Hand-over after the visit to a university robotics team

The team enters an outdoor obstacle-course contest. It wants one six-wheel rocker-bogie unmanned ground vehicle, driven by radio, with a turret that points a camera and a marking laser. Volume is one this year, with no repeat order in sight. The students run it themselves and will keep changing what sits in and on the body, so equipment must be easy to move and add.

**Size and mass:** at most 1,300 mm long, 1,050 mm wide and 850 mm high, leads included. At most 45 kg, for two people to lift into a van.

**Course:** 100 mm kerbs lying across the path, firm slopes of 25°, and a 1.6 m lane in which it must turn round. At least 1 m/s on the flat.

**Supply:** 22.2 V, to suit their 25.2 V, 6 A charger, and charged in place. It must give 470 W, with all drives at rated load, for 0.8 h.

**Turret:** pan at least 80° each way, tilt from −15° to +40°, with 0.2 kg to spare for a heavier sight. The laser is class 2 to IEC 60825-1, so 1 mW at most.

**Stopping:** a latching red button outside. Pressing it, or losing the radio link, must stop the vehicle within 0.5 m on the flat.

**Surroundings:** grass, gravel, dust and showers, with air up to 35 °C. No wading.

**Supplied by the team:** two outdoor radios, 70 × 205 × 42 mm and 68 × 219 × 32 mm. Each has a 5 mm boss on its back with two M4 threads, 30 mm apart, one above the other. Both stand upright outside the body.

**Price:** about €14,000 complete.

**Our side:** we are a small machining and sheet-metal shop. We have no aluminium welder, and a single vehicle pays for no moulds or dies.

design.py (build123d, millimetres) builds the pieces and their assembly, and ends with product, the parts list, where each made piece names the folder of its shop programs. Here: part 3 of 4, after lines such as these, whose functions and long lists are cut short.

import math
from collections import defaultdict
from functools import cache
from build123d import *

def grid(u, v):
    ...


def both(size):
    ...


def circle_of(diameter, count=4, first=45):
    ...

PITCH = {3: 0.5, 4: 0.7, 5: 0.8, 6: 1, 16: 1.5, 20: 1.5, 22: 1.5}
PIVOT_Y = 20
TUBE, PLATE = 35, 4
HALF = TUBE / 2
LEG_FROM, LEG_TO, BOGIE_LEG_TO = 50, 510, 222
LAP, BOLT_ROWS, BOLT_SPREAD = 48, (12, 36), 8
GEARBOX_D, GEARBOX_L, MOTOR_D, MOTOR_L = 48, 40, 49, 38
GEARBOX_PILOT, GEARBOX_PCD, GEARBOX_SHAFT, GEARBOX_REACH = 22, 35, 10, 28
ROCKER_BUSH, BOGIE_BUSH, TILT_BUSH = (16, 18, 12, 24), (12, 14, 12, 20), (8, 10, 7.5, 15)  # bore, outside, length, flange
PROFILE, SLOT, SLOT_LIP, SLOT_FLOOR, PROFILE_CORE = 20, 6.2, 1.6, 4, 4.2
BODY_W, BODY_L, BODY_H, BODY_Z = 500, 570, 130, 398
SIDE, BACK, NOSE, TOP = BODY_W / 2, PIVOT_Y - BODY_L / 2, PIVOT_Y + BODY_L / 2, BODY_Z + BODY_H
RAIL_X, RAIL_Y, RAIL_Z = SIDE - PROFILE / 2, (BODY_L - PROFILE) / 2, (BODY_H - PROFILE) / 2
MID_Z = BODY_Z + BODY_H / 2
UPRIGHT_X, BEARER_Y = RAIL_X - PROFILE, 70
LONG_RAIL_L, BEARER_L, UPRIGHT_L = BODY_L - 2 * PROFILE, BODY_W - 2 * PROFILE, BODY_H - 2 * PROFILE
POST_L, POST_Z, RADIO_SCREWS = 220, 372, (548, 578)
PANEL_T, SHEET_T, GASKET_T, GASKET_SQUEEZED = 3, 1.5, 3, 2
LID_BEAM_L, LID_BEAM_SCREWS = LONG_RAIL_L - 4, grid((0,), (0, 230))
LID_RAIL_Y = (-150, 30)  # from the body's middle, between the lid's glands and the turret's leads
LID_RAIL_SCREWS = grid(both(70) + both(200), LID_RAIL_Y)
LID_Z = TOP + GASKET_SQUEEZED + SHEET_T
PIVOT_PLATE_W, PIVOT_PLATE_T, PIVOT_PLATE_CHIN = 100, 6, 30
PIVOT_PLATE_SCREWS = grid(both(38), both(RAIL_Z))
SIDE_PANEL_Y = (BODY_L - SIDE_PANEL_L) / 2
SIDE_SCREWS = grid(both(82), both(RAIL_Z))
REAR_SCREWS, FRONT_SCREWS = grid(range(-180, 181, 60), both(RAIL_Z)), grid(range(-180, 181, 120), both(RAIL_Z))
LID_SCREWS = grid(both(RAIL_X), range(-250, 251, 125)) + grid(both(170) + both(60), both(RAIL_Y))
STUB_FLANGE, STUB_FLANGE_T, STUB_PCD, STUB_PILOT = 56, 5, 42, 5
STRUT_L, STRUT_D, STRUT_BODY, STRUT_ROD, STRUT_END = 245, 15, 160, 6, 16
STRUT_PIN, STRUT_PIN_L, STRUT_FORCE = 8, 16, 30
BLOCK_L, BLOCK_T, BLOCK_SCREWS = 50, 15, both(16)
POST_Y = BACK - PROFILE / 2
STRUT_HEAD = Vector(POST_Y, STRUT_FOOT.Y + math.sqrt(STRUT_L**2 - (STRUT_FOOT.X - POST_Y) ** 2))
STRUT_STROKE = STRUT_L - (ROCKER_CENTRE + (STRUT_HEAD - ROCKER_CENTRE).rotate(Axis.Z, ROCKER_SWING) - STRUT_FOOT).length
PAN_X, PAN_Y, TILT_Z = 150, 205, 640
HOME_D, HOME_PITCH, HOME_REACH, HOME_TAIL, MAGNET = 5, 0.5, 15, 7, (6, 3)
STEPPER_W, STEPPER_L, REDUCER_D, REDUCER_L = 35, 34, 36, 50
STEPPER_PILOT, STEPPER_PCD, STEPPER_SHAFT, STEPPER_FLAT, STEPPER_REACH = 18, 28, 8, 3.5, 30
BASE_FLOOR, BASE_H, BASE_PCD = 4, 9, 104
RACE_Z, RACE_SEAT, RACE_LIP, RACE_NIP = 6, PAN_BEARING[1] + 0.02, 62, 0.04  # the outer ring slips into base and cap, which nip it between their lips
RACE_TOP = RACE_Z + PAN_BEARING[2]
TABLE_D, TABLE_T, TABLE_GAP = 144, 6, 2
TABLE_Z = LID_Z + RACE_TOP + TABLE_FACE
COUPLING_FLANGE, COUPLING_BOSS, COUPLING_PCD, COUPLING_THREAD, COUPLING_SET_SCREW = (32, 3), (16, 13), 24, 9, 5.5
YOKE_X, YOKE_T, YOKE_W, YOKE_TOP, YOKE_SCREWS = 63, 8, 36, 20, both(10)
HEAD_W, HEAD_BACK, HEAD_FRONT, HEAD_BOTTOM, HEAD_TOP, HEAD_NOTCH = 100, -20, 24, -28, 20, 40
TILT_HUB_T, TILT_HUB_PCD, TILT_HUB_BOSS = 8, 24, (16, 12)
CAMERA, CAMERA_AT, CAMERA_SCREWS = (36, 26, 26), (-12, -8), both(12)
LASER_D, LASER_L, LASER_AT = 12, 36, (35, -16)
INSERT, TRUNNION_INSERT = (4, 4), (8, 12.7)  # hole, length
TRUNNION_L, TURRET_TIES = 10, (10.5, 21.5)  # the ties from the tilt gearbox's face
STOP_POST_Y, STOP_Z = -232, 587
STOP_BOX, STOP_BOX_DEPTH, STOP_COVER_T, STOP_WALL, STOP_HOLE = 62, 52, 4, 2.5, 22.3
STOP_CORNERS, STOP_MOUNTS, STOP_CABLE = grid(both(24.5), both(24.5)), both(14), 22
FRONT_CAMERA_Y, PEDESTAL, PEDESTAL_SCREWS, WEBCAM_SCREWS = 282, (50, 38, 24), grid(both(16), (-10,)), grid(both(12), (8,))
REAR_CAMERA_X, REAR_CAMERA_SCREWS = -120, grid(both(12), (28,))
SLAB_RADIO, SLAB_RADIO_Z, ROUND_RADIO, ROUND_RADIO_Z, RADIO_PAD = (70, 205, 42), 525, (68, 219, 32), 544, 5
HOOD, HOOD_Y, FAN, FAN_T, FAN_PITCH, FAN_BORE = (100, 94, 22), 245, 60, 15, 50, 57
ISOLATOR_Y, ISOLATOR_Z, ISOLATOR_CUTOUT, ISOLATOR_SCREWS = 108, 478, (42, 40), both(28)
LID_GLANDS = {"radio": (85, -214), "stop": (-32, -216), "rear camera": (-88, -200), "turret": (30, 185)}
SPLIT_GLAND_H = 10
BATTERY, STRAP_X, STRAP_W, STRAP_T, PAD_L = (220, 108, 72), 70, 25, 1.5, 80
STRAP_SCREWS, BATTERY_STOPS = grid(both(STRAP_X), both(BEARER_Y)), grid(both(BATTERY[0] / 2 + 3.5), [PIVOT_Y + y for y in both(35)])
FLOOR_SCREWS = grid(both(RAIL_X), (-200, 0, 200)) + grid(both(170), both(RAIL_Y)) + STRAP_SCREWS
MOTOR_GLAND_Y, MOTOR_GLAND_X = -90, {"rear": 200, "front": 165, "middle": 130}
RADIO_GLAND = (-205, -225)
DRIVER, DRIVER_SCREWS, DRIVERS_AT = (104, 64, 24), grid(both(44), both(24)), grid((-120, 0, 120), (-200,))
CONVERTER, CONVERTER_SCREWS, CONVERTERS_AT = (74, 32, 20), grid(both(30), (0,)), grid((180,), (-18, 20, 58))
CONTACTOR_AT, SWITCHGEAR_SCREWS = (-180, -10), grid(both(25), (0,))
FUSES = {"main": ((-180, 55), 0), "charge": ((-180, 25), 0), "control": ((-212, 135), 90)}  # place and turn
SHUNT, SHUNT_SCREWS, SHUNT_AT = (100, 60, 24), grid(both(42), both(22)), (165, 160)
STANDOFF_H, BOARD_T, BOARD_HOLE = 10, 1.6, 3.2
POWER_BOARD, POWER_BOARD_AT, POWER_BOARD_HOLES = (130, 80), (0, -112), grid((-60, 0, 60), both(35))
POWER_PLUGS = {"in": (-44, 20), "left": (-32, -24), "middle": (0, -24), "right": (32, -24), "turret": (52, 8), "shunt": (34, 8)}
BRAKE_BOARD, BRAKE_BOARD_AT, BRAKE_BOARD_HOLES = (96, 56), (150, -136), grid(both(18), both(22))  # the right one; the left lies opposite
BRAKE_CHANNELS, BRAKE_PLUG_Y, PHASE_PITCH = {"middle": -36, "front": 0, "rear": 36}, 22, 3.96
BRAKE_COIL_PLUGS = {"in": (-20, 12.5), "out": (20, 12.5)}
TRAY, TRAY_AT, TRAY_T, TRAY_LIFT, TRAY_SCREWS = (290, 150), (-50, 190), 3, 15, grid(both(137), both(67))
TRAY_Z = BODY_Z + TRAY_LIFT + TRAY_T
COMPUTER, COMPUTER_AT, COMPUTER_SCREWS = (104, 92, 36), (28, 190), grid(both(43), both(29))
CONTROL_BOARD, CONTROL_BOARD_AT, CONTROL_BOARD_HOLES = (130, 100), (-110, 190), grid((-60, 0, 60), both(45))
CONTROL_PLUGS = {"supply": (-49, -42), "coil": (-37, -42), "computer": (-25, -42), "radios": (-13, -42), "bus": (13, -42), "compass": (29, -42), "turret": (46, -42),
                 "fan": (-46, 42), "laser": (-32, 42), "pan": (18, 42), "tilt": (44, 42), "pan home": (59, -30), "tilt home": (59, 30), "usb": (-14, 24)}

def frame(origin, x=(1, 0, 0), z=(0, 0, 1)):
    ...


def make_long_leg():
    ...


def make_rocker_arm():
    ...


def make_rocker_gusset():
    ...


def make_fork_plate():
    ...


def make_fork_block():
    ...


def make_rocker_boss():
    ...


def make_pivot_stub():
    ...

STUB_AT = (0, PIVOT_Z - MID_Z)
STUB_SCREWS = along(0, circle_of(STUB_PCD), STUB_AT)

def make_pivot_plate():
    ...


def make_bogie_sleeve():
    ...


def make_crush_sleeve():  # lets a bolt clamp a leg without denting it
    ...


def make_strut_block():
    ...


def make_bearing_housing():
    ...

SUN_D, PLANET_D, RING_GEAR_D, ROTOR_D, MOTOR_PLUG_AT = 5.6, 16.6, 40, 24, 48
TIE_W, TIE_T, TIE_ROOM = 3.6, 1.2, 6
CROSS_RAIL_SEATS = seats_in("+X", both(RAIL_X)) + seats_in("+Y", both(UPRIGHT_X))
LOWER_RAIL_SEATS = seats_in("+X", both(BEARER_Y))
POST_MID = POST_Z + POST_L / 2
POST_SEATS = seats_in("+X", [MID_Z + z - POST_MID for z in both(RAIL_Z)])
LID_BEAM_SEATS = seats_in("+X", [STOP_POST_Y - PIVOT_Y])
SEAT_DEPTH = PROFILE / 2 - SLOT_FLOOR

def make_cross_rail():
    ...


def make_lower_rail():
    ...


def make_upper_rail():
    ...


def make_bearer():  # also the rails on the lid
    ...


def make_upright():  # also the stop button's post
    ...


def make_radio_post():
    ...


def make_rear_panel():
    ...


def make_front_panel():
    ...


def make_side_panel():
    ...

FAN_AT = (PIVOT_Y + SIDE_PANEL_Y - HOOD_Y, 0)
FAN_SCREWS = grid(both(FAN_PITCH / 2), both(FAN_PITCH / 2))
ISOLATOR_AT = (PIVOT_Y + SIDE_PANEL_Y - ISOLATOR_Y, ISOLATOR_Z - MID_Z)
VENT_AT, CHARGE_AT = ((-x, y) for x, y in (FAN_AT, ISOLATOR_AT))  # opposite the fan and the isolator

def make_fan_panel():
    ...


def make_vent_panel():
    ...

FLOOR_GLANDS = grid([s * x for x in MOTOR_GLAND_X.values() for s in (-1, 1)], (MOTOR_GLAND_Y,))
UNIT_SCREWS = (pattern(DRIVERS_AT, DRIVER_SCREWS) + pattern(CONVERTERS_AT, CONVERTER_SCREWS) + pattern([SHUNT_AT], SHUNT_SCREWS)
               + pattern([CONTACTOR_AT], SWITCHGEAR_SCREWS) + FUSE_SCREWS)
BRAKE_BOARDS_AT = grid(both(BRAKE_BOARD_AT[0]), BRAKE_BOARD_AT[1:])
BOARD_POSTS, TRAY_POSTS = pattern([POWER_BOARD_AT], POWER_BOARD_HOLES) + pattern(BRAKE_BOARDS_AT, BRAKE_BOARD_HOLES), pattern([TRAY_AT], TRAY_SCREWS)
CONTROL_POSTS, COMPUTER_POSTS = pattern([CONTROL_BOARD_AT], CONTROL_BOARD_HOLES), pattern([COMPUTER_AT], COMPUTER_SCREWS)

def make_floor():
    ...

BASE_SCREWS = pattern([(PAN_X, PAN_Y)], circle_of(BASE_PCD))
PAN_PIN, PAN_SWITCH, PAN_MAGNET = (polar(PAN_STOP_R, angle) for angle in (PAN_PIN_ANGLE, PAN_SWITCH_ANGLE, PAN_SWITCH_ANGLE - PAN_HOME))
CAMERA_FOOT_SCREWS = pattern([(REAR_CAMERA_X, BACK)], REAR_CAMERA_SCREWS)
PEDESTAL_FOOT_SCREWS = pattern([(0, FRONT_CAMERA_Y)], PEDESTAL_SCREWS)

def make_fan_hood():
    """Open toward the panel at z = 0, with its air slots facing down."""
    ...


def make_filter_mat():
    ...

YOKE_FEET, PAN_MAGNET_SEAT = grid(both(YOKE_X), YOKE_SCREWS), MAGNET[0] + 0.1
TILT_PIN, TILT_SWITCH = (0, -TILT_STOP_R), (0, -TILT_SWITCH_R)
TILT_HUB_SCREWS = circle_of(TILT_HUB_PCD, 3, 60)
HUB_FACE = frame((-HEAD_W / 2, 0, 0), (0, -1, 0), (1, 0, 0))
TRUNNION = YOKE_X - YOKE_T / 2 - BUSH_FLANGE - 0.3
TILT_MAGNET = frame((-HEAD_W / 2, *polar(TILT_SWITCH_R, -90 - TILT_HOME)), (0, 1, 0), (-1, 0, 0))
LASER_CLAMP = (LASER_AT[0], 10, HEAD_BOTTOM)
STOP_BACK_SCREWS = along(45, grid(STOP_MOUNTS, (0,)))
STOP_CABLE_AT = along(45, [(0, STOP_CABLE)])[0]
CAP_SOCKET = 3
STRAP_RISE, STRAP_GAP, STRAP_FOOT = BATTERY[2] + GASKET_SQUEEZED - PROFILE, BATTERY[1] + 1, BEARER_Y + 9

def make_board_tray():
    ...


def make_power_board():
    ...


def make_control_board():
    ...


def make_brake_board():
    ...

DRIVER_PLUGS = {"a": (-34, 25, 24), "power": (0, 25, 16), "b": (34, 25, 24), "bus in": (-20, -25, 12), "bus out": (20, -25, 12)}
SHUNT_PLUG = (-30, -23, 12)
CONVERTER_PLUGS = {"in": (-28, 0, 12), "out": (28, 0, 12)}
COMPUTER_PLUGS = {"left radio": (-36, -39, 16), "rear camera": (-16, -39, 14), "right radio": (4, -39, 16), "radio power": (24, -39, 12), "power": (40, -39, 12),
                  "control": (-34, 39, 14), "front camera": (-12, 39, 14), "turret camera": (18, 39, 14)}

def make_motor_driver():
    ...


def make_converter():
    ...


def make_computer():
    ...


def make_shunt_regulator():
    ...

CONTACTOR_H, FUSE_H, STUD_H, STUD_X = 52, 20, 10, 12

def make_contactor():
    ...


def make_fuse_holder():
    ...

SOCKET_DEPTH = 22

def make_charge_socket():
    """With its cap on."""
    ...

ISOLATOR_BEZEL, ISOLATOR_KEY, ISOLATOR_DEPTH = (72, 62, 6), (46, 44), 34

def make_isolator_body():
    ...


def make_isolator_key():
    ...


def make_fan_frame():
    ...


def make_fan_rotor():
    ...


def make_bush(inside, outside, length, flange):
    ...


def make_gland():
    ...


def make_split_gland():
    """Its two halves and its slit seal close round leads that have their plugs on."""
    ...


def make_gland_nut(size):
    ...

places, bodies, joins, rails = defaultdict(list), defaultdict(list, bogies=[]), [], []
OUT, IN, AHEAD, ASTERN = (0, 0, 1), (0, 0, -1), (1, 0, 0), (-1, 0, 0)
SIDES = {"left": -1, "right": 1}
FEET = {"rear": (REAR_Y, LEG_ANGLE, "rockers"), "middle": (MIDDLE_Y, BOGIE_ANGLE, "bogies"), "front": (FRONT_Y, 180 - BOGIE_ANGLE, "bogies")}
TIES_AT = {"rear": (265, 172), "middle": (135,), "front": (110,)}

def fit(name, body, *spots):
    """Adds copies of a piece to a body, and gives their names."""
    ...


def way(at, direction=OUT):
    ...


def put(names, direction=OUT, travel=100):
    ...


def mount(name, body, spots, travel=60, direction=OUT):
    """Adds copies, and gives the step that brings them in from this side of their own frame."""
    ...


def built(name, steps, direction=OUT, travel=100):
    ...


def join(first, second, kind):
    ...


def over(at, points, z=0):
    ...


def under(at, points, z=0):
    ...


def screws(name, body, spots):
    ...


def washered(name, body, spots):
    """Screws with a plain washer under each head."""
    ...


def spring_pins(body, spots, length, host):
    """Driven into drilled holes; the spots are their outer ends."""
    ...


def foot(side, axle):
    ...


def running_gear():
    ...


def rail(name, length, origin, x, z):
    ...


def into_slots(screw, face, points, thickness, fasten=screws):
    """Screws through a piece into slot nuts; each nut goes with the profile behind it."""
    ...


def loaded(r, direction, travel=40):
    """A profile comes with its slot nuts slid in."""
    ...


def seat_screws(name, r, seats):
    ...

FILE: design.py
def body_frame():
    """Places the profiles, and gives a function for their steps, which waits for the slot nuts."""
    low, high = (MID_Z + z for z in both(RAIL_Z))
    bearers = [rail("Bearer", BEARER_L, (0, PIVOT_Y + y, low), (0, 1, 0), AHEAD) for y in both(BEARER_Y)]
    lower, upper = ([rail(name, LONG_RAIL_L, (s * RAIL_X, PIVOT_Y, z), (s, 0, 0), (0, 1, 0)) for s in (-1, 1)] for name, z in (("Lower rail", low), ("Upper rail", high)))
    ends = {}
    for e in (-1, 1):
        uprights = [rail("Upright", UPRIGHT_L, (x, PIVOT_Y + e * RAIL_Y, MID_Z), AHEAD, OUT) for x in both(UPRIGHT_X)]
        ends[e] = uprights, [rail("Cross rail", BODY_W, (0, PIVOT_Y + e * RAIL_Y, MID_Z + up * RAIL_Z), (0, e, 0), (e * up, 0, 0)) for up in (-1, 1)]
    posts = [rail("Radio post", POST_L, (s * RAIL_X, POST_Y, POST_MID), (0, -1, 0), OUT) for s in (-1, 1)]

    def end_frame(e):
        uprights, cross = ends[e]
        steps = [*loaded(cross[0], IN), put([u["copy"][0] for u in uprights], OUT, 40), *loaded(cross[1], OUT), *[seat_screws("Cap screw M5x25", r, CROSS_RAIL_SEATS[2:]) for r in cross]]
        return built("front frame" if e > 0 else "rear frame", steps, (0, e, 0), 40)

    def steps():
        out = loaded(lower[0], ASTERN) + loaded(bearers[0], AHEAD) + loaded(bearers[1], AHEAD) + loaded(lower[1], AHEAD)
        out += [seat_screws("Cap screw M5x25", r, LOWER_RAIL_SEATS) for r in lower] + end_frame(1) + loaded(upper[0], OUT) + loaded(upper[1], OUT)
        out += [seat_screws("Cap screw M5x25", r, CROSS_RAIL_SEATS[:2]) for r in ends[1][1]] + end_frame(-1)
        for post in posts:
            out += [*loaded(post, (0, -1, 0)), seat_screws("Cap screw M5x45", post, POST_SEATS)]
        return out
    return steps


FLOOR, TRAY_TOP, LID = Pos(0, 0, BODY_Z), Pos(0, 0, TRAY_Z), Pos(0, 0, LID_Z)


def fuse_place(name):
    at, turn = FUSES[name]
    return FLOOR * Pos(*at) * Rot(0, 0, turn)


def floor():
    tray = [mount("Board tray", "body", Pos(*TRAY_AT, TRAY_Z - TRAY_T)), mount("Computer", "body", TRAY_TOP * Pos(*COMPUTER_AT)),
            mount("Standoff M3x10", "body", over(TRAY_TOP, CONTROL_POSTS)), screws("Button screw M3x8", "body", under(TRAY_TOP, COMPUTER_POSTS + CONTROL_POSTS, -TRAY_T)),
            mount("Control board", "body", TRAY_TOP * Pos(*CONTROL_BOARD_AT, STANDOFF_H)), screws("Button screw M3x6", "body", over(TRAY_TOP, CONTROL_POSTS, STANDOFF_H + BOARD_T))]
    fuses = [mount("Main fuse", "body", fuse_place("main")), mount("Branch fuse", "body", [fuse_place("charge"), fuse_place("control")])]
    steps = [mount("Floor", "body", Pos(0, PIVOT_Y, BODY_Z - SHEET_T)), mount("Cable gland", "body", under(FLOOR, FLOOR_GLANDS, -SHEET_T), 15), mount("Gland nut", "body", over(FLOOR, FLOOR_GLANDS), 15),
             mount("Split gland", "body", under(FLOOR, [RADIO_GLAND], -SHEET_T), 15), mount("Split gland nut", "body", over(FLOOR, [RADIO_GLAND]), 15),
             mount("Motor driver", "body", over(FLOOR, DRIVERS_AT)), mount("Converter", "body", over(FLOOR, CONVERTERS_AT)), mount("Contactor", "body", over(FLOOR, [CONTACTOR_AT])),
             mount("Shunt regulator", "body", over(FLOOR, [SHUNT_AT])), *fuses, screws("Button screw M3x8", "body", under(FLOOR, UNIT_SCREWS, -SHEET_T)),
             mount("Standoff M3x10", "body", over(FLOOR, BOARD_POSTS + BATTERY_STOPS)), mount("Standoff M3x15", "body", over(FLOOR, TRAY_POSTS)),
             screws("Button screw M3x6", "body", under(FLOOR, BOARD_POSTS + TRAY_POSTS + BATTERY_STOPS, -SHEET_T)),
             mount("Power board", "body", FLOOR * Pos(*POWER_BOARD_AT, STANDOFF_H)), mount("Brake board", "body", over(FLOOR, BRAKE_BOARDS_AT, STANDOFF_H)),
             screws("Button screw M3x6", "body", over(FLOOR, BOARD_POSTS, STANDOFF_H + BOARD_T)), *built("tray", tray), screws("Button screw M3x8", "body", over(TRAY_TOP, TRAY_POSTS))]
    return [*built("floor", steps, IN, 120), into_slots("Button screw M4x6", frame((0, PIVOT_Y, BODY_Z), z=IN), FLOOR_SCREWS, SHEET_T)]


def wall(s, y, z=MID_Z):
    return frame((s * SIDE, y, z), (0, s, 0), (s, 0, 0))


FAN_WALL, VENT_WALL = (wall(s, PIVOT_Y + SIDE_PANEL_Y) for s in (-1, 1))
FAN_PLACE, ISOLATOR_PLACE = FAN_WALL * Pos(*FAN_AT), FAN_WALL * Pos(*ISOLATOR_AT, PANEL_T)
VENT_PLACE, CHARGE_PLACE = VENT_WALL * Pos(*VENT_AT), VENT_WALL * Pos(*CHARGE_AT, PANEL_T)


def hooded(name, place):
    """A hood comes with its filter mat on its bosses."""
    at = place * Pos(0, 0, PANEL_T)
    return built(name, [mount("Fan hood", "body", at), mount("Filter mat", "body", at, 20, IN)], way(at), 60)


def walls():
    steps = []
    for side, s in SIDES.items():
        at, post = wall(s, PIVOT_Y), wall(s, POST_Y, STRUT_HEAD.Y) * Rot(0, 0, 90)
        plate = [mount("Pivot plate", "body", at), mount("Pivot stub", "body", at * Pos(*STUB_AT, PIVOT_PLATE_T), 15),
                 *washered("Cap screw M5x12", "body", over(at, STUB_SCREWS, PIVOT_PLATE_T + STUB_FLANGE_T))]
        steps += [*built(side + " pivot", plate, (s, 0, 0), 30), *into_slots("Cap screw M5x12", at, PIVOT_PLATE_SCREWS, PIVOT_PLATE_T, washered),
                  mount("Strut block", "body", post, 20), into_slots("Sunk screw M5x20", post, grid(BLOCK_SCREWS, (0,)), BLOCK_T)]
    fan = FAN_PLACE * frame((0, 0, 0), z=IN)
    fan_wall = [mount("Fan panel", "body", FAN_WALL), put(fit("Isolator", "body", ISOLATOR_PLACE) + fit("Isolator key", "isolator key", ISOLATOR_PLACE), way(FAN_WALL), 60),
                screws("Button screw M3x8", "body", under(ISOLATOR_PLACE, grid(ISOLATOR_SCREWS, (0,)), -PANEL_T)), *hooded("inlet hood", FAN_PLACE),
                put(fit("Fan frame", "body", fan) + fit("Fan rotor", "fan rotor", fan), way(fan), 30), screws("Tapping screw 3.9x32", "body", over(fan, FAN_SCREWS, FAN_T))]
    vent_wall = [mount("Vent panel", "body", VENT_WALL), mount("Charge socket", "body", CHARGE_PLACE, 30), mount("Charge socket nut", "body", under(CHARGE_PLACE, [(0, 0)], -PANEL_T), 25),
                 *hooded("outlet hood", VENT_PLACE), screws("Tapping screw 3.9x16", "body", under(VENT_PLACE, FAN_SCREWS))]
    for name, at, panel in (("fan wall", FAN_WALL, fan_wall), ("vent wall", VENT_WALL, vent_wall)):
        steps += [*built(name, panel, way(at), 60), into_slots("Button screw M4x8", at, SIDE_SCREWS, PANEL_T)]
    for name, at, points in (("Side panel", wall(-1, PIVOT_Y - SIDE_PANEL_Y), SIDE_SCREWS), ("Side panel", wall(1, PIVOT_Y - SIDE_PANEL_Y), SIDE_SCREWS),
                             ("Rear panel", frame((0, BACK, MID_Z), AHEAD, (0, -1, 0)), REAR_SCREWS), ("Front panel", frame((0, NOSE, MID_Z), ASTERN, (0, 1, 0)), FRONT_SCREWS)):
        steps += [mount(name, "body", at, 30), into_slots("Button screw M4x8", at, points, PANEL_T)]
    return steps


def battery():
    straps = [frame((x, PIVOT_Y, BODY_Z + PROFILE), (0, 1, 0)) for x in both(STRAP_X)]
    steps = [mount("Battery", "body", FLOOR * Pos(0, PIVOT_Y), 150)]
    for k, at in enumerate(straps):
        strap, pad = mount("Battery strap", "body", at), mount("Battery pad", "body", at * Pos(0, 0, STRAP_RISE - GASKET_T), 60, IN)
        join(pad, strap, "glue")
        steps += built(f"strap {k + 1}", [strap, pad], OUT, 130)
    return [*steps, into_slots("Button screw M4x6", FLOOR * Pos(0, PIVOT_Y, PROFILE), STRAP_SCREWS, STRAP_T)]


PAN, TILT = Pos(PAN_X, PAN_Y, LID_Z), Pos(PAN_X, PAN_Y, TILT_Z)
PAN_MOTOR, TILT_MOTOR = PAN * Rot(0, 0, 90), TILT * frame((-YOKE_X - YOKE_T / 2, 0, 0), (0, 1, 0), AHEAD)


def stepper(at, fixed, moving, flat=0):
    return put(fit("Stepper gearbox", fixed, at) + fit("Stepper motor", fixed, at) + fit("Stepper shaft", moving, at * Rot(0, 0, flat)), way(at, IN), 45)


def inserts(body, spots, host, size=3):
    step = mount(f"Insert M{size}", body, spots, 4 * size)
    join(step, host, "press")  # melted in with a hot iron
    return step


def magnet(body, seat, host):
    step = mount("Magnet", body, seat * Pos(0, 0, -MAGNET[1]), 10)
    join(step, host, "glue")
    return step


PAN_HOME_PLACE, TILT_HOME_PLACE = PAN * frame((*PAN_SWITCH, 0), z=IN), TILT_MOTOR * frame((*TILT_SWITCH, 0), z=IN)


def turret():
    """The yoke is built with its bearing and cap, and lifts out again when the base's four screws and the coupling's set screw are undone."""
    base, table, shell = mount("Turret base", "body", PAN), mount("Turntable", "yoke", PAN * Pos(0, 0, RACE_TOP)), mount("Turret head", "head", TILT)
    pedestal = [base, mount("Home switch", "body", PAN_HOME_PLACE, 20), stepper(PAN_MOTOR, "body", "yoke"), screws("Sunk screw M3x10", "body", over(PAN, circle_of(STEPPER_PCD), BASE_FLOOR))]

    cap, race, top = mount("Bearing cap", "body", PAN * Pos(0, 0, BASE_H)), PAN * Pos(0, 0, RACE_Z), Pos(PAN_X, PAN_Y, TABLE_Z)
    rings = fit("Pan bearing inner ring", "yoke", race) + fit("Pan bearing outer ring", "body", race)
    joins.append([rings[0], table["put"][0], "glue"])  # retaining compound
    platform = [table, magnet("yoke", PAN * frame((*PAN_MAGNET, RACE_TOP + TABLE_GAP), z=IN), table),
                *built("bearing cap", [cap, spring_pins("body", over(PAN, [PAN_PIN], BASE_H + 10), 10, cap)], IN, 30), put(rings, IN, 30),
                mount("Flange coupling", "yoke", top, 20), screws("Button screw M3x10", "yoke", over(top, circle_of(COUPLING_PCD), COUPLING_FLANGE[1]))]

    hub, clamp = TILT * HUB_FACE * Pos(0, 0, -TILT_HUB_T), TILT * frame(LASER_CLAMP, z=IN)
    trunnion = TILT * frame((TRUNNION, 0, 0), (0, 1, 0), AHEAD)
    head = [shell, inserts("head", under(TILT * HUB_FACE, TILT_HUB_SCREWS), shell), inserts("head", clamp, shell), inserts("head", trunnion, shell, 6), magnet("head", TILT * TILT_MAGNET, shell),
            mount("Tilt hub", "head", hub, 25, IN), screws("Sunk screw M3x12", "head", under(hub, TILT_HUB_SCREWS)),
            mount("Turret camera", "head", TILT * frame((0, *CAMERA_AT), z=(0, 1, 0))),
            screws("Cap screw M3x10", "head", [TILT * frame((x, HEAD_BACK + 3, CAMERA_AT[1]), z=(0, -1, 0)) for x in CAMERA_SCREWS]),
            mount("Camera plug", "head", TILT * frame((0, 0, CAMERA_AT[1] - CAMERA[2] / 2), z=IN), 20),
            mount("Laser", "head", TILT * frame((LASER_AT[0], HEAD_FRONT - LASER_L, LASER_AT[1] + 0.15), z=(0, 1, 0)), 45), mount("Set screw M3x6", "head", clamp * Pos(0, 0, -0.15), 10)]

    far = TILT * frame((YOKE_X - YOKE_T / 2, 0, 0), (0, 1, 0), AHEAD)
    idler, bush = mount("Idler upright", "yoke", far), mount("Tilt bush", "yoke", under(far, [(0, 0)]), 12)
    join(bush, idler, "press")
    stop_pin = spring_pins("yoke", over(far, [TILT_PIN], YOKE_T), 20, idler)
    motor, ties = stepper(TILT_MOTOR, "yoke", "head", 180), {"put": fit("Turret tie", "yoke", *[TILT_MOTOR * Pos(0, 0, -z) for z in TURRET_TIES]), "in_place": "tied"}
    join(ties, motor, "tie")
    driven = [mount("Motor upright", "yoke", TILT_MOTOR), mount("Home switch", "yoke", TILT_HOME_PLACE, 20), motor,
              screws("Sunk screw M3x14", "yoke", over(TILT_MOTOR, circle_of(STEPPER_PCD), YOKE_T))]
    yoke = [*platform, *built("tilt drive", driven, OUT, 30), *built("head", head, AHEAD, 40),
            mount("Set screw M4x8", "head", hub * frame((STEPPER_FLAT + 8, 0, TILT_HUB_T / 2), (0, 1, 0), AHEAD), 25), *built("idler", [idler, bush, stop_pin], AHEAD, 30),
            screws("Sunk screw M4x14", "yoke", under(PAN, YOKE_FEET, RACE_TOP + TABLE_GAP)), mount("Trunnion screw", "head", trunnion, 32)]
    return [*built("turret base", pedestal, OUT, 100), *built("yoke", yoke, OUT, 50), screws("Button screw M4x16", "body", under(LID, BASE_SCREWS, -SHEET_T)),
            mount("Set screw M4x8", "yoke", top * frame((0, STEPPER_FLAT + 8, COUPLING_SET_SCREW), z=(0, 1, 0)), 20), ties]


STOP_FACE = frame((0, STOP_POST_Y - PROFILE / 2, STOP_Z), (1, 0, 1), (0, -1, 0))
STOP_BUTTON = STOP_FACE * Pos(0, 0, STOP_BOX_DEPTH + STOP_COVER_T)

def lid():
    sheet, trim = mount("Lid", "body", Pos(0, PIVOT_Y, LID_Z - SHEET_T)), mount("Edge trim", "body", LID * Pos(0, PIVOT_Y), 20)
    glands = [mount("Split gland", "body", over(LID, LID_GLANDS.values()), 15), mount("Split gland nut", "body", under(LID, LID_GLANDS.values(), -SHEET_T), 15)]
    join(trim, sheet, "glue")
    beam = rail("Lid beam", LID_BEAM_L, (0, PIVOT_Y, LID_Z - SHEET_T - PROFILE / 2), IN, (0, 1, 0))
    beam_screws = into_slots("Button screw M4x6", Pos(0, PIVOT_Y, LID_Z - SHEET_T), LID_BEAM_SCREWS, SHEET_T)
    tops = [rail("Bearer", BEARER_L, (0, PIVOT_Y + y, LID_Z + PROFILE / 2), (0, 1, 0), AHEAD) for y in LID_RAIL_Y]
    top_screws = into_slots("Button screw M4x6", frame((0, PIVOT_Y, LID_Z), ASTERN, IN), LID_RAIL_SCREWS, SHEET_T)
    post = rail("Upright", UPRIGHT_L, (0, STOP_POST_Y, LID_Z + UPRIGHT_L / 2), AHEAD, OUT)
    cover = [mount("Stop cover", "body", STOP_FACE * Pos(0, 0, STOP_BOX_DEPTH)), put(fit("Stop button body", "body", STOP_BUTTON) + fit("Stop button head", "stop button", STOP_BUTTON), way(STOP_BUTTON), 25),
             mount("Stop button nut", "body", under(STOP_BUTTON, [(0, 0)], -STOP_COVER_T), 20), mount("Stop button contacts", "body", STOP_BUTTON, 20, IN)]
    box = [mount("Stop box", "body", STOP_FACE, 30), into_slots("Button screw M4x8", STOP_FACE, STOP_BACK_SCREWS, PANEL_T), *built("stop button", cover, way(STOP_FACE), 60),
           screws("Tapping screw 2.9x13", "body", over(STOP_BUTTON, STOP_CORNERS)), mount("Compass", "body", LID * Pos(0, STOP_POST_Y, UPRIGHT_L), 20)]
    stand = LID * Pos(0, FRONT_CAMERA_Y)
    pedestal = mount("Camera pedestal", "body", stand)
    camera = [pedestal, inserts("body", under(stand, PEDESTAL_SCREWS), pedestal), mount("Front camera", "body", stand * Pos(0, 0, PEDESTAL[2])),
              mount("Cap screw M3x10", "body", under(stand, WEBCAM_SCREWS, PEDESTAL[2] - 4), 35)]
    steps = [sheet, trim, *glands, *loaded(beam, IN), beam_screws, *[step for top in tops for step in loaded(top, OUT)], top_screws, *turret(), *loaded(post, OUT), seat_screws("Cap screw M5x25", beam, LID_BEAM_SEATS), *box,
             *built("front camera", camera, OUT, 30), mount("Rear camera", "body", LID * Pos(REAR_CAMERA_X, BACK), 30),
             screws("Button screw M3x6", "body", under(LID, PEDESTAL_FOOT_SCREWS + CAMERA_FOOT_SCREWS, -SHEET_T))]
    rim = Pos(0, PIVOT_Y, TOP)
    return [mount("Lid gasket", "body", rim * Pos(0, 0, (GASKET_SQUEEZED - GASKET_T) / 2), 90), mount("Lid spacer", "body", over(rim, LID_SCREWS), 10), *built("lid", steps, OUT, 160),
            into_slots("Button screw M4x8", rim, LID_SCREWS, LID_Z - TOP)]


def radios():
    steps = []
    for name, s, z in (("Slab radio", -1, SLAB_RADIO_Z), ("Round radio", 1, ROUND_RADIO_Z)):
        seats = [frame((s * RAIL_X, BACK - SEAT_DEPTH, level), z=(0, 1, 0)) for level in RADIO_SCREWS]
        steps += [mount(name, "body", frame((s * RAIL_X, BACK - PROFILE, z), AHEAD, (0, -1, 0)), 30), screws("Cap screw M4x25", "body", seats)]
    cap = mount("Radio cap", "body", Pos(-RAIL_X, BACK - PROFILE - RADIO_PAD - SLAB_RADIO[2] / 2, SLAB_RADIO_Z + SLAB_RADIO[1] / 2 - CAP_SOCKET), 15)
    join(cap, steps[0], "glue")
    return steps + [cap]


def assembly_order():
    frame_steps = body_frame()
    rest = floor() + walls() + running_gear() + battery() + lid() + radios()
    return frame_steps() + rest


# ---------------------------------------------------------------- wiring

SKY, EARTH = (0, 0, 1), (0, 0, -1)
RED, BLACK, GREY, GREEN, YELLOW = "red plastic", "black rubber", "grey plastic", "#7f9a48 plastic", "#b4b850 plastic"
PAIR = ((RED, -0.9), (BLACK, 0.9))


def cable(d, finish, *stops, body="body"):
    """Stops are points, or (point, direction); a body's name among them takes over the stops that follow it."""
    run = []
    for stop in stops:
        if isinstance(stop, str):
            body = stop
        else:
            run.append((body, Vector(stop[0]), Vector(stop[1])) if len(stop) == 2 else (body, Vector(stop), None))
    through = []
    for k, (on, point, heading) in enumerate(run):
        if heading is None:
            heading = (run[k + 1][1] - point).normalized() + (point - run[k - 1][1]).normalized()
        through.append([on, [round(v, 1) for v in point], [round(v, 3) for v in heading.normalized()]])
    return {"d": d, "finish": finish, "through": through}


def point(at, x=0, y=0, z=0):
    return tuple((at * Pos(x, y, z)).position)


def driver(k, plug, dx=0):
    return point(FLOOR * Pos(*DRIVERS_AT[k]), DRIVER_PLUGS[plug][0] + dx, DRIVER_PLUGS[plug][1], DRIVER[2] + 3)


def converter(k, plug):
    return point(FLOOR * Pos(*CONVERTERS_AT[k]), *CONVERTER_PLUGS[plug][:2], CONVERTER[2] + 3)


def computer(plug):
    return point(TRAY_TOP * Pos(*COMPUTER_AT), *COMPUTER_PLUGS[plug][:2], COMPUTER[2] + 3)


def power(plug, dx=0):
    return point(FLOOR * Pos(*POWER_BOARD_AT), POWER_PLUGS[plug][0] + dx, POWER_PLUGS[plug][1], STANDOFF_H + BOARD_T)


def control(plug, dx=0):
    return point(TRAY_TOP * Pos(*CONTROL_BOARD_AT), CONTROL_PLUGS[plug][0] + dx, CONTROL_PLUGS[plug][1], STANDOFF_H + BOARD_T)


def brake(s, x, y):
    return point(FLOOR * Pos(s * BRAKE_BOARD_AT[0], BRAKE_BOARD_AT[1]), x, y, STANDOFF_H + BOARD_T)


def lead(d, finish, start, end, level, *via):
    """From one upright socket to another, by way of these places at one level."""
    via = via or [((start[0] + end[0]) / 2, (start[1] + end[1]) / 2)]
    return cable(d, finish, (start, SKY), *[(x, y, level) for x, y in via], (end, EARTH))


def through_lid(name, dx=0, dy=0):
    x, y = LID_GLANDS[name]
    return ((x + dx, y + dy, LID_Z - 14), SKY), ((x + dx, y + dy, LID_Z + SPLIT_GLAND_H + 2), SKY)


def service_loop(x_from, x_to, level, y_from=130, y_turn=40):
    """A hairpin that lies over the battery, so that the lid lifts 200 with all its plugs in."""
    bend = y_turn + math.copysign((x_to - x_from) / 2, y_from - y_turn)
    return (x_from, y_from, level), (x_from, bend, level), ((x_from + x_to) / 2, y_turn, level), (x_to, bend, level), (x_to, y_from, level)


def motor_wires(side, axle):
    """Three phases, by way of the brake board, and the Hall lead: from the driver through a gland, in a loop to the leg's tie, and into the motor.
    Their plugs are crimped on after threading."""
    s, at, link = SIDES[side], foot(side, axle), FEET[axle][2]
    k, plug = {"rear": (1 + s, "b" if s > 0 else "a"), "middle": (1 + s, "a" if s > 0 else "b"), "front": (1, "b" if s > 0 else "a")}[axle]
    x, down = s * MOTOR_GLAND_X[axle], way(at, ASTERN)
    loop = {"rear": [(s * 210, -104, 312), link, (s * 252, -166, 268)],
            "middle": [(s * 140, -70, 325), (s * 205, 60, 285), link, (s * 244, 185, 240), (s * 262, 160, 202)],
            "front": [(s * 178, -55, 345), (s * 232, 130, 296), link, (s * 258, 255, 226), (s * 268, 325, 194)]}[axle]
    wires = []
    for n, (finish, (u, v)) in enumerate(zip((GREEN, YELLOW, GREEN, BLACK), grid(both(1.8), both(1.8)))):
        row, start = 3.3 * (n - 1.5), driver(k, plug, 5 * (n - 1.5))
        slack = [p if isinstance(p, str) else (p[0] + 2 * u, p[1], p[2] + 2 * row) for p in loop]
        level = {"front": 478}.get(axle, 456) + row
        if finish != BLACK:
            pad = s * BRAKE_CHANNELS[axle] + PHASE_PITCH * (n - 1)
            wires.append(lead(3, finish, start, brake(s, pad, -BRAKE_PLUG_Y), level - 10))
            start, level = brake(s, pad, BRAKE_PLUG_Y), 440 + row
        wires.append(cable(3, finish, (start, SKY), ((start[0] + x) / 2 + u, (start[1] + MOTOR_GLAND_Y) / 2, level),
                           ((x + u, MOTOR_GLAND_Y + v, BODY_Z + 10), EARTH), ((x + u, MOTOR_GLAND_Y + v, BODY_Z - 28), EARTH), *slack,
                           *[(point(at, up + 2, row, 1.6 - HALF - TIE_ROOM), down) for up in sorted({*TIES_AT[axle], *TIES_AT["front"]}, reverse=True)],
                           point(at, LEG_FROM + LAP - 10, row, -HALF - PLATE - 10), point(at, LEG_FROM, row, -HALF - PLATE - 16), (point(at, MOTOR_D / 2 + 4, row, 6 - HALF - PLATE - MOTOR_PLUG_AT), way(at, IN))))
    return wires


def wiring():
    plus, minus = ((-BATTERY[0] / 2 - 8, PIVOT_Y + y, BODY_Z + 50) for y in (9, -9))
    fuse, charge_fuse, control_fuse = ([point(fuse_place(name), x, 0, FUSE_H + STUD_H) for x in both(STUD_X)] for name in ("main", "charge", "control"))
    charge = [point(CHARGE_PLACE, x, 0, -SOCKET_DEPTH) for x in both(3)]
    switch = [point(ISOLATOR_PLACE, x, 0, -ISOLATOR_DEPTH - STUD_H) for x in both(10)]
    contactor = [point(FLOOR * Pos(*CONTACTOR_AT), x, 0, CONTACTOR_H + STUD_H) for x in both(STUD_X)]
    coil = [point(FLOOR * Pos(*CONTACTOR_AT), x, -26, CONTACTOR_H - 5) for x in both(3)]
    hole = point(STOP_FACE, *STOP_CABLE_AT)
    rearward, forward = (0, -1, 0), (0, 1, 0)

    def to_stop(dz, y):
        return (*through_lid("stop", 1.5 * dz), (hole[0] - 4 + dz, hole[1] + 20, hole[2] - 14), ((hole[0], hole[1] + 2, hole[2] + dz), rearward), ((hole[0], hole[1] - 4, hole[2] + dz), rearward),
                (point(STOP_BUTTON, -9.9, y, -41), way(STOP_BUTTON, AHEAD)))

    def to_turret(dx, dy, dz):
        """Out of the lid, in a free loop, and through the ties on the tilt gearbox."""
        tied = [(point(TILT_MOTOR, -REDUCER_D / 2 - 1.8, dz, -z), AHEAD) for z in (TURRET_TIES[1] + TIE_W + 2, TURRET_TIES[0] - 1)]
        bow = [(x + dx, y + dy, z + dz / 2) for x, y, z in ((38, 166, 570), (50, 122, 574), (40, 88, 594), (24, 110, 618), (30, 160, 632))]  # 250 long, of which the pan takes 200
        return (*through_lid("turret", dx, dy), *bow, "yoke", *tied)

    radio_y = BACK - PROFILE - RADIO_PAD
    cables = [wire for side in SIDES for axle in FEET for wire in motor_wires(side, axle)]
    cables += [
        cable(5, RED, (plus, ASTERN), (-148, 42, 456), (fuse[1], EARTH)),
        cable(5, RED, (fuse[0], SKY), (-182, 76, 462), (switch[1], ASTERN)),
        cable(5, RED, (switch[0], AHEAD), (-170, 92, 490), (-186, 25, 492), (contactor[0], EARTH)),
        lead(5, RED, contactor[1], power("in", -3.6), 486, (-135, -45), (-75, -80)),
        cable(5, BLACK, (minus, ASTERN), (-140, -15, 450), (-110, -62, 455), (-58, -82, 450), (power("in", 3.6), EARTH)),
        *[lead(6, BLACK, power(plug), driver(k, "power"), 458) for k, plug in enumerate(("left", "middle", "right"))],
        cable(5, RED, (switch[0], AHEAD), (-186, 130, 470), (-200, 146, 453), (control_fuse[1], EARTH)), lead(2.5, RED, control_fuse[0], control("supply", -2), 447),
        lead(5, RED, fuse[0], charge_fuse[0], 444),
        cable(2.5, RED, (charge_fuse[1], SKY), (-130, 14, 478), (110, 12, 478), (190, 96, 478), (charge[0], AHEAD)),
        cable(2.5, BLACK, (minus, ASTERN), (-134, 16, 464), (-112, 18, 478), (108, 17, 478), (186, 101, 478), (charge[1], AHEAD)),
        lead(4, BLACK, power("shunt"), point(FLOOR * Pos(*SHUNT_AT), *SHUNT_PLUG[:2], SHUNT[2] + 3), 456, (70, -72), (126, -20), (128, 100)),
        cable(2.5, BLACK, (minus, ASTERN), (-142, 50, 470), (-150, 118, 470), (control("supply", 2), EARTH)),
        lead(4, BLACK, power("turret"), converter(0, "in"), 450), lead(4, BLACK, converter(0, "out"), control("turret"), 484, (190, 20), (110, 104), (-35, 122)),
        lead(4, BLACK, control("radios"), converter(1, "in"), 478, (-85, 104), (125, 88)), lead(4, BLACK, converter(1, "out"), computer("radio power"), 492, (180, 70), (80, 130)),
        lead(4, BLACK, control("computer"), converter(2, "in"), 470, (-100, 112), (120, 98)), lead(4, BLACK, converter(2, "out"), computer("power"), 480, (180, 95), (95, 135)),
        lead(4, GREY, control("bus"), driver(0, "bus in"), 494, (-100, 110), (-120, -40), (-135, -195)),
        lead(4, GREY, driver(0, "bus out"), driver(1, "bus in"), 452), lead(4, GREY, driver(1, "bus out"), driver(2, "bus in"), 452),
        lead(4, BLACK, control("usb"), computer("control"), 486),
        cable(2, RED, (control("coil", -1), SKY), (-130, 110, 496), (-205, -10, 500), (-190, -135, 500), (-56, -176, 494), *to_stop(1.2, 12)),
        cable(2, RED, (coil[1], rearward), (-150, -62, 484), *service_loop(-120, -84, 496, -40, 20), (-60, -185, 494), *to_stop(-1.2, -12)),
        *[cable(2, finish, (end, rearward), (end[0] + 4, -80, 452), (brake(-1, BRAKE_COIL_PLUGS["in"][0], BRAKE_COIL_PLUGS["in"][1] + dy), EARTH)) for finish, end, dy in zip((BLACK, RED), coil, both(1.25))],
        lead(3, BLACK, brake(-1, *BRAKE_COIL_PLUGS["out"]), brake(1, *BRAKE_COIL_PLUGS["in"]), 464, (-95, -118), (95, -118)),
        cable(2, BLACK, (control("coil", 1), SKY), (-140, 100, 480), (-212, 10, 470), (-205, -52, 450), (coil[0], forward)),
        *[cable(1.6, finish, (control("fan", d), SKY), (-190, 238 + d, 462), (point(FAN_PLACE, d, -12, -FAN_T), ASTERN)) for finish, d in PAIR],
        cable(2.5, BLACK, (control("compass"), SKY), (-80, 110, 502), (-185, 10, 505), (-175, -115, 505), (-46, -170, 499), *through_lid("stop", 0, 3), (-20, -208, 600), ((-10, STOP_POST_Y + 14, LID_Z + UPRIGHT_L + 8), SKY)),
        cable(3, BLACK, (control("pan"), SKY), (-84, 200, 474), (-40, 122, 474), (120, 118, 466), (205, 165, 456), (point(PAN_MOTOR, 0, -STEPPER_W / 2 - 4, 5 - REDUCER_L - STEPPER_L), ASTERN)),
        cable(2.5, BLACK, (control("pan home"), SKY), *service_loop(-44, 104, 481), (point(PAN_HOME_PLACE, z=HOME_TAIL), SKY)),
        cable(3, BLACK, (control("tilt"), SKY), (-62, 205, 484), *service_loop(-56, 18, 488), *to_turret(-3, -2, -5), (87, 176, 622), (68, 180, 602), (22, 198, 596),
              (point(TILT_MOTOR, 0, -STEPPER_W / 2 - 4, 5 - REDUCER_L - STEPPER_L), SKY)),
        cable(2.5, BLACK, (control("tilt home"), SKY), (-48, 198, 484), *service_loop(-48, 22, 492), *to_turret(0, -3, -2.2), (89, 172, 624), (70, 174, 606), (50, 192, 611), (point(TILT_HOME_PLACE, z=HOME_TAIL), AHEAD)),
        cable(3, BLACK, (computer("turret camera"), SKY), (68, 210, 494), *service_loop(84, 38, 498), *to_turret(3, -2, 0.7), (100, 168, 632), (124, 168, 592), (143, 194, 582), "head",
              (point(TILT, 0, 0, CAMERA_AT[1] - CAMERA[2] / 2 - 16), SKY)),
        *[cable(1.5, finish, (control("laser", d), SKY), (-120 + d, 205, 492), *service_loop(-36 + d, 26 - d, 504, y_turn=50 + d), *to_turret(1 + d, 1.5, 4.1 + d), (110, 170, 646 + d), (165 + d, 156, 638), "head",
                (point(TILT, LASER_AT[0] + d, HEAD_BACK - 2, LASER_AT[1]), forward), (point(TILT, LASER_AT[0] + d, HEAD_FRONT - LASER_L, LASER_AT[1]), forward)) for finish, d in PAIR],
        cable(3, BLACK, (computer("front camera"), SKY), (2, 210, 492), *service_loop(-12, 30, 499), *through_lid("turret", -2, 3), (20, 214, 560), (8, 250, 562),
              ((0, FRONT_CAMERA_Y, LID_Z + PEDESTAL[2] + 12), forward)),
        cable(4, BLACK, (computer("rear camera"), SKY), (20, 110, 484), (115, 0, 486), (90, -95, 490), (-76, -150, 486), *through_lid("rear camera"),
              (-86, -202, 560), (-72, -207, 569), (-58, -214, 555), (-72, -224, 540), ((REAR_CAMERA_X + 18, BACK + 30, LID_Z + 4), ASTERN)),
        cable(5, BLACK, (computer("right radio"), SKY), (56, 112, 490), (125, 20, 492), (30, -60, 497), (130, -135, 492), (94, -182, 490), *through_lid("radio"), (66, -218, 625), (92, -226, 700), (165, -248, 731), (222, -288, 708),
              ((RAIL_X - 8, radio_y - ROUND_RADIO[2] / 2, ROUND_RADIO_Z + ROUND_RADIO[1] / 2), EARTH)),
        cable(5, BLACK, (computer("left radio"), SKY), (-20, 105, 486), (-110, -120, 488), (-195, -205, 460), ((*RADIO_GLAND, BODY_Z + 10), EARTH), ((*RADIO_GLAND, BODY_Z - 28), EARTH), (-225, -245, 325),
              (-244, -292, 345), ((-RAIL_X, radio_y - 14, SLAB_RADIO_Z - SLAB_RADIO[1] / 2), SKY)),
    ]
    return cables


# ---------------------------------------------------------------- parts list


def made(name, material, finish, **more):
    return name, {"folder": name.lower().replace(" ", "_"), "material": material, "finish": finish, **more}


def bought(name, what, finish=None, material=None, grams=None, **more):
    return name, {key: value for key, value in {"bought": what, "finish": finish, "material": material, "grams": grams, **more}.items() if value}


def threads(size, points, start, end, male=False, pitch=None):
    return [{"male": male, "d": size, "pitch": pitch or PITCH[size], "from": [x, y, start], "to": [x, y, end]} for x, y in points]


def parts_list():
    alloy, extruded, sheet, bright, dark = "aluminium 6061-T6", "aluminium 6063-T6", "aluminium 5052-H32", "aluminium", "#3a3b3d paint"
    gearmotor = "planetary gearbox motor 48 mm, brushless, 24 V 70 W, 49:1, 120 rpm, 4 N m, keyed shaft, Hall encoder"
    stepper_unit = "stepper motor NEMA 14 with planetary gearbox 19:1, 24 V 1 A, 2 N m"
    stop, tyre = "mushroom emergency stop switch, 22 mm panel hole, head 32, latching, 2 NC 10 A", "pneumatic tyre 2.50-4 with inner tube, diamond tread, 216 x 70"
    strut, pan = f"gas spring with eyes 6/15, stroke {STRUT_STROKE:.0f}, length {STRUT_L}, {STRUT_FORCE} N, made to order", "sealed four-point contact ball bearing 50 x 66 x 8"
    camera, fan, isolator = "USB camera 5 V 1.5 W with 16 mm lens and plug", "axial fan with brushless motor, 60 x 60 x 15, 24 V 1.6 W, 28 m3/h", "battery isolator switch 48 V 60 A, push on, push off, with brass inserts and terminal boots"
    gland, centre = "nylon cable gland M16 x 1.5 with locknut and multi-hole seal", [(0, 0)]
    split_gland, inlet = "split cable gland M20 x 1.5 with locknut and slit multi-hole seal for cables of 1.5 to 5 mm, with their plugs on", "sealed charging socket M16, 2 female poles, keyed, 10 A, with cap and locknut"
    standard = {"Cap screw": "ISO4762", "Button screw": "ISO7380", "Sunk screw": "ISO10642", "Set screw": "ISO4026", "Tapping screw": "TAPPING", "Lock nut": "ISO10511", "Washer": "ISO7089"}
    return dict([
        *[made(name, extruded, bright) for name in ("Long leg", "Rocker arm", "Middle leg", "Front leg", "Cross rail", "Lower rail", "Upper rail", "Bearer", "Upright", "Radio post", "Lid beam")],
        *[made(name, alloy, bright) for name in ("Bearing housing", "Inner hub", "Outer hub", "Hub spacer", "Fork block", "Bogie sleeve", "Stop sleeve", "Crush sleeve", "Strut block",
                                                 "Turntable", "Motor upright", "Idler upright", "Tilt hub")],
        *[made(name, alloy, dark) for name in ("Foot plate", "Motor plate", "Fork plate", "Rocker boss", "Pivot plate", "Turret base", "Bearing cap")],
        *[made(name, alloy, "#606264 paint") for name in ("Rocker gusset", "Bogie gusset", "Crossbar")],
        *[made(name, "stainless steel 303", "stainless steel") for name in ("Axle", "Pivot stub", "Bogie pin", "End cap")],
        *[made(name, sheet, bright) for name in ("Floor", "Lid", "Battery strap")],
        *[made(name, "acrylic", "black plastic") for name in ("Rear panel", "Front panel", "Side panel", "Fan panel", "Vent panel", "Board tray")],
        *[made(name, "PETG", finish + " plastic") for name, finish in (("Stop box", "#dcdad4"), ("Stop cover", "#dcdad4"), ("Camera pedestal", "#a0a0a4"),
                                                                       ("Fan hood", "#6c6c74"), ("Radio cap", "#48484c"))],
        made("Front crossbar", alloy, "#222223 paint", folder="crossbar"), made("Turret head", "PA12", "black plastic"), made("Strut bracket", "mild steel S235", "black paint"),
        *[made(name, "foam", "black foam") for name in ("Lid gasket", "Battery pad", "Filter mat")],
        *[made(name, "FR4", "green plastic") for name in ("Power board", "Control board", "Brake board")],  # brushed with lacquer against damp
        *[bought(name, f"{standard[name.rpartition(' ')[0]]} {name.rpartition(' ')[2]}", "stainless steel") for name in places if name.rpartition(" ")[0] in standard],
        bought("Tyre", tyre, "#38342f rubber", "rubber", 530), bought("Inner tube", tyre, "black rubber", "butyl rubber", 115, flexible=True),
        bought("Rim half", "split rim half 4 inch, pressed aluminium, 2 bar", bright, "aluminium", 80),
        bought("Gearbox case", gearmotor, "#45433e paint", "steel", 220, threads=threads(4, circle_of(GEARBOX_PCD), 0, -8)), bought("Gearbox carrier", gearmotor, "steel", "steel", 130),
        bought("Motor can", gearmotor, "black paint", "aluminium", 70), bought("Motor stator", gearmotor, "copper", "steel and copper", 160), bought("Motor rotor", gearmotor, "steel", "steel and magnets", 80),
        bought("Wheel bearing inner ring", "BEARING 6003"), bought("Wheel bearing outer ring", "BEARING 6003"),
        bought("V-ring", "V-ring shaft seal V-28A", "black rubber", "rubber NBR", 4), bought("Parallel key", "parallel key DIN6885 A 5 x 5 x 25, steel C45", "bright steel", "steel C45", 4.7),
        *[bought(name, "flanged plain bush {} x {} x {}, flange {}, plastic".format(*size), "dark grey plastic", "filled pa6 with solid lubricant", 1)
          for name, size in (("Rocker bush", ROCKER_BUSH), ("Bogie bush", BOGIE_BUSH), ("Tilt bush", TILT_BUSH))],
        bought("Stop buffer", "rubber tube 9.5 x 14 x 33", "black rubber", "rubber", 3),
        bought("Strut tube", strut, "black paint", "mild steel S235", 80), bought("Strut rod", strut, "blackened steel", "steel C35", 28),
        bought("Shoulder screw", "shoulder screw 8 x 16, M6, ISO 7379, 12.9", "blackened steel", "alloy steel 12.9", 13, threads=threads(6, centre, 0, -11, True)),
        bought("Trunnion screw", "shoulder screw 8 x 10, M6, ISO 7379, 12.9", "blackened steel", "alloy steel 12.9", 10.5, threads=threads(6, centre, 0, -11, True)),
        *[bought(f"Spring pin 4x{length}", f"slotted spring pin ISO 8752 4 x {length}, heavy duty, 11.24 kN", "stainless steel", "stainless spring steel 301", round(0.06 * length, 1)) for length in (10, 20, 35, 45)],
        bought("Blind rivet", "stainless blind rivet 4 x 10, ISO 15983, 3.5 kN", "stainless steel", "stainless steel 304", 1.5, set=True),  # set wet in jointing compound
        *[bought(name, "cable tie 3.6 x 200, nylon, 180 N", finish, "pa66", 1, flexible=True) for name, finish in (("Cable tie", "natural white nylon"), ("Turret tie", "black plastic"))],
        *[bought(f"Slot nut M{size}", f"T-slot nut M{size} with spring ball, for a 6 mm slot in 20 mm profile, steel", "zinc steel", "mild steel", 2.4, threads=threads(size, centre, 1.3, -3.1)) for size in (4, 5)],
        *[bought(f"Standoff M3x{h}", f"brass spacer M3 x {h}, hexagon 5.5, tapped through", "brass", "brass", 0.18 * h,
                 threads=threads(3, centre, 0, h / 2) + threads(3, centre, h, h / 2)) for h in (STANDOFF_H, TRAY_LIFT)],
        bought("Insert M3", "INSERT M3x4"), bought("Magnet", "MAGNET 6x3"),
        bought("Insert M6", "brass heat-set insert M6 x 12.7, knurl 8.7, for an 8 mm hole", "brass", "brass", 2.7, threads=threads(6, centre, 0, -TRUNNION_INSERT[1])),
        bought("Cable gland", gland, "black plastic", "pa6", 6.4, threads=threads(16, centre, 0, -8, True)), bought("Gland nut", gland, "black plastic", "pa6", 1.3, threads=threads(16, centre, 0, 5)),
        bought("Split gland", split_gland, "black plastic", "pa6", 7, threads=threads(20, centre, 0, -9, True)), bought("Split gland nut", split_gland, "black plastic", "pa6", 1.6, threads=threads(20, centre, 0, 5)),
        bought("Charge socket", inlet, "black plastic", "pa6", 16, threads=threads(16, centre, 0, -11, True)), bought("Charge socket nut", inlet, "black plastic", "pa6", 1.3, threads=threads(16, centre, 0, 5)),
        bought("Lock washer", "wedge-lock washer pair M6, 6.5 x 10.8 x 1.8", "stainless steel", "stainless steel 316", 0.8),
        bought("Lid spacer", "aluminium round spacer M4 x 2, plain, outside 9", bright, "aluminium", 0.3),
        bought("Edge trim", "self-adhesive angle trim 10 x 10, soft PVC", "#85858d plastic", "PVC", 40, flexible=True),
        bought("Battery", "lithium-ion battery 6S 22.2 V 18 Ah, 60 A, with protection board and thermistor", "blue plastic", "lithium cells", 2300),
        *[bought(name, f"{what} in a covered holder with terminal boots", "black plastic", "pa6", 45, threads=threads(3, SWITCHGEAR_SCREWS, 0, 7))
          for name, what in (("Main fuse", "bolt-down fuse 50 A 58 V"), ("Branch fuse", "blade fuse 7.5 A 58 V"))],
        bought("Shunt regulator", "shunt regulator, clamps at 26.4 V, with 4 ohm 200 W braking resistor", bright, "aluminium", 210, threads=threads(3, SHUNT_SCREWS, 0, 7)),
        bought("Contactor", "DC contactor 100 A, coil 24 V 3 W, with terminal boots", "dark grey plastic", "pbt", 180, threads=threads(3, SWITCHGEAR_SCREWS, 0, 7)),
        bought("Isolator", isolator, "black plastic", "pa6", 85, threads=threads(3, grid(ISOLATOR_SCREWS, (0,)), 0, 5.6)), bought("Isolator key", isolator, "white plastic", "pa6", 8),
        bought("Motor driver", "dual brushless motor driver 12 to 48 V, 2 x 15 A, RS-485", "blackened steel", "aluminium", 170, threads=threads(3, DRIVER_SCREWS, 0, 7)),
        bought("Converter", "DC-DC converter 18 to 75 V in, 12 to 24 V out, 60 W", bright, "aluminium", 70, threads=threads(3, CONVERTER_SCREWS, 0, 7)),
        bought("Computer", "single-board computer 12 V 15 W with heat sink, USB and two powered Ethernet ports", "dark grey paint", "aluminium", 280, threads=threads(3, COMPUTER_SCREWS, 0, 7)),
        bought("Fan frame", fan, "black plastic", "pbt, glass-filled", 25), bought("Fan rotor", fan, "dark grey plastic", "pbt, glass-filled", 17),
        bought("Stepper gearbox", stepper_unit, bright, "steel", 170, threads=threads(3, circle_of(STEPPER_PCD), 0, -7)),
        bought("Stepper motor", stepper_unit, "black paint", "steel and copper", 170), bought("Stepper shaft", stepper_unit, "steel", "steel", 16),
        bought("Home switch", "Hall switch M5 x 0.5 with locknut and lead, 4.5 to 24 V, open collector", "stainless steel", "stainless steel 303", 3, threads=threads(HOME_D, centre, 0, -HOME_REACH, True, HOME_PITCH)),
        bought("Flange coupling", "rigid flange coupling, bore 8, flange 32", "zinc steel", "mild steel", 28,
               threads=[{"male": False, "d": 4, "pitch": PITCH[4], "from": [0, COUPLING_BOSS[0] / 2, COUPLING_SET_SCREW], "to": [0, STEPPER_SHAFT / 2, COUPLING_SET_SCREW]}]),
        bought("Pan bearing inner ring", pan, "ground steel", "bearing steel", 29), bought("Pan bearing outer ring", pan, "ground steel", "bearing steel", 33),
        bought("Turret camera", camera, bright, "aluminium", 55, threads=threads(3, grid(CAMERA_SCREWS, (0,)), 0, 6)), bought("Camera plug", camera, "black plastic", "pvc", 3),
        bought("Laser", "laser module 12 x 36, 650 nm, 1 mW, 5 V", "black paint", "brass", 15),
        bought("Front camera", "USB webcam 5 V 1 W", "#303236 plastic", "abs", 45, threads=threads(3, WEBCAM_SCREWS, 0, 7)),
        bought("Rear camera", "USB webcam 5 V 1 W with foot and brass inserts", "black plastic", "abs", 50, threads=threads(3, REAR_CAMERA_SCREWS, 0, 6)),
        bought("Compass", "inertial sensor and compass 5 V, stud mount", "#92cdee plastic", "abs", 25, threads=threads(5, centre, 0, -10, True)),
        bought("Stop button body", stop, "black plastic", "pa6", 14, threads=threads(22, centre, -13, -0.5, True)), bought("Stop button head", stop, "red plastic", "pa6", 9),
        bought("Stop button nut", stop, "grey plastic", "pa6", 4, threads=threads(22, centre, 0, 6)), bought("Stop button contacts", stop, "grey plastic", "pa6", 28),
        *[bought(name, what, "#e4e4ee plastic", "asa", 250, threads=threads(4, grid((0,), [z - middle for z in RADIO_SCREWS]), 0, 12))
          for name, what, middle in (("Slab radio", "outdoor radio 2.4 GHz with panel antenna, 24 V 6 W", SLAB_RADIO_Z), ("Round radio", "outdoor radio 5 GHz with antenna, 24 V 7 W", ROUND_RADIO_Z))],
    ])


def hinge(name, on, moves, at, axis=AHEAD, **more):
    return {"name": name, "type": "hinge", "on": on, "moves": moves, "at": list(at), "axis": list(axis), **more}


def slide(name, on, moves, at, axis, travel, **more):
    return {"name": name, "type": "slide", "on": on, "moves": moves, "at": list(at), "axis": list(axis), "range": [0, travel], **more}


if __name__ == "__main__":
    order = assembly_order()
    assembly = Compound(children=[
        *[at * make_bearer() for at in places["Bearer"]],  # Bearer
        *[at * make_lower_rail() for at in places["Lower rail"]],  # Lower rail
        *[at * make_upper_rail() for at in places["Upper rail"]],  # Upper rail
        *[at * make_upright() for at in places["Upright"]],  # Upright
        *[at * make_cross_rail() for at in places["Cross rail"]],  # Cross rail
        *[at * make_radio_post() for at in places["Radio post"]],  # Radio post
        *[at * make_board_tray() for at in places["Board tray"]],  # Board tray
        *[at * make_computer() for at in places["Computer"]],  # Computer
        *[at * make_control_board() for at in places["Control board"]],  # Control board
        *[at * make_floor() for at in places["Floor"]],  # Floor
        *[at * make_gland() for at in places["Cable gland"]],  # Cable gland
        *[at * make_gland_nut(16) for at in places["Gland nut"]],  # Gland nut
        *[at * make_split_gland() for at in places["Split gland"]],  # Split gland
        *[at * make_gland_nut(20) for at in places["Split gland nut"]],  # Split gland nut
        *[at * make_motor_driver() for at in places["Motor driver"]],  # Motor driver
        *[at * make_converter() for at in places["Converter"]],  # Converter
        *[at * make_contactor() for at in places["Contactor"]],  # Contactor
        *[at * make_fuse_holder() for at in places["Main fuse"]],  # Main fuse
        *[at * make_fuse_holder() for at in places["Branch fuse"]],  # Branch fuse
        *[at * make_shunt_regulator() for at in places["Shunt regulator"]],  # Shunt regulator
        *[at * make_brake_board() for at in places["Brake board"]],  # Brake board
        *[at * make_power_board() for at in places["Power board"]],  # Power board
        *[at * make_pivot_plate() for at in places["Pivot plate"]],  # Pivot plate
        *[at * make_pivot_stub() for at in places["Pivot stub"]],  # Pivot stub
        *[at * make_strut_block() for at in places["Strut block"]],  # Strut block
        *[at * make_fan_panel() for at in places["Fan panel"]],  # Fan panel
        *[at * make_isolator_body() for at in places["Isolator"]],  # Isolator
        *[at * make_isolator_key() for at in places["Isolator key"]],  # Isolator key
        *[at * make_fan_hood() for at in places["Fan hood"]],  # Fan hood
        *[at * make_filter_mat() for at in places["Filter mat"]],  # Filter mat
        *[at * make_fan_frame() for at in places["Fan frame"]],  # Fan frame
        *[at * make_fan_rotor() for at in places["Fan rotor"]],  # Fan rotor
        *[at * make_side_panel() for at in places["Side panel"]],  # Side panel
        *[at * make_vent_panel() for at in places["Vent panel"]],  # Vent panel
        *[at * make_charge_socket() for at in places["Charge socket"]],  # Charge socket
        *[at * make_gland_nut(16) for at in places["Charge socket nut"]],  # Charge socket nut
        *[at * make_rear_panel() for at in places["Rear panel"]],  # Rear panel
        *[at * make_front_panel() for at in places["Front panel"]],  # Front panel
        *[at * make_rocker_boss() for at in places["Rocker boss"]],  # Rocker boss
        *[at * make_bush(*ROCKER_BUSH) for at in places["Rocker bush"]],  # Rocker bush
        *[at * make_rocker_gusset() for at in places["Rocker gusset"]],  # Rocker gusset
        *[at * make_bogie_sleeve() for at in places["Bogie sleeve"]],  # Bogie sleeve
        *[at * make_bush(*BOGIE_BUSH) for at in places["Bogie bush"]],  # Bogie bush
        *[at * make_fork_plate() for at in places["Fork plate"]],  # Fork plate
        *[at * make_fork_block() for at in places["Fork block"]],  # Fork block
        *[at * make_long_leg() for at in places["Long leg"]],  # Long leg
        *[at * make_crush_sleeve() for at in places["Crush sleeve"]],  # Crush sleeve
        *[at * make_rocker_arm() for at in places["Rocker arm"]],  # Rocker arm
        *[at * make_bearing_housing() for at in places["Bearing housing"]],  # Bearing housing
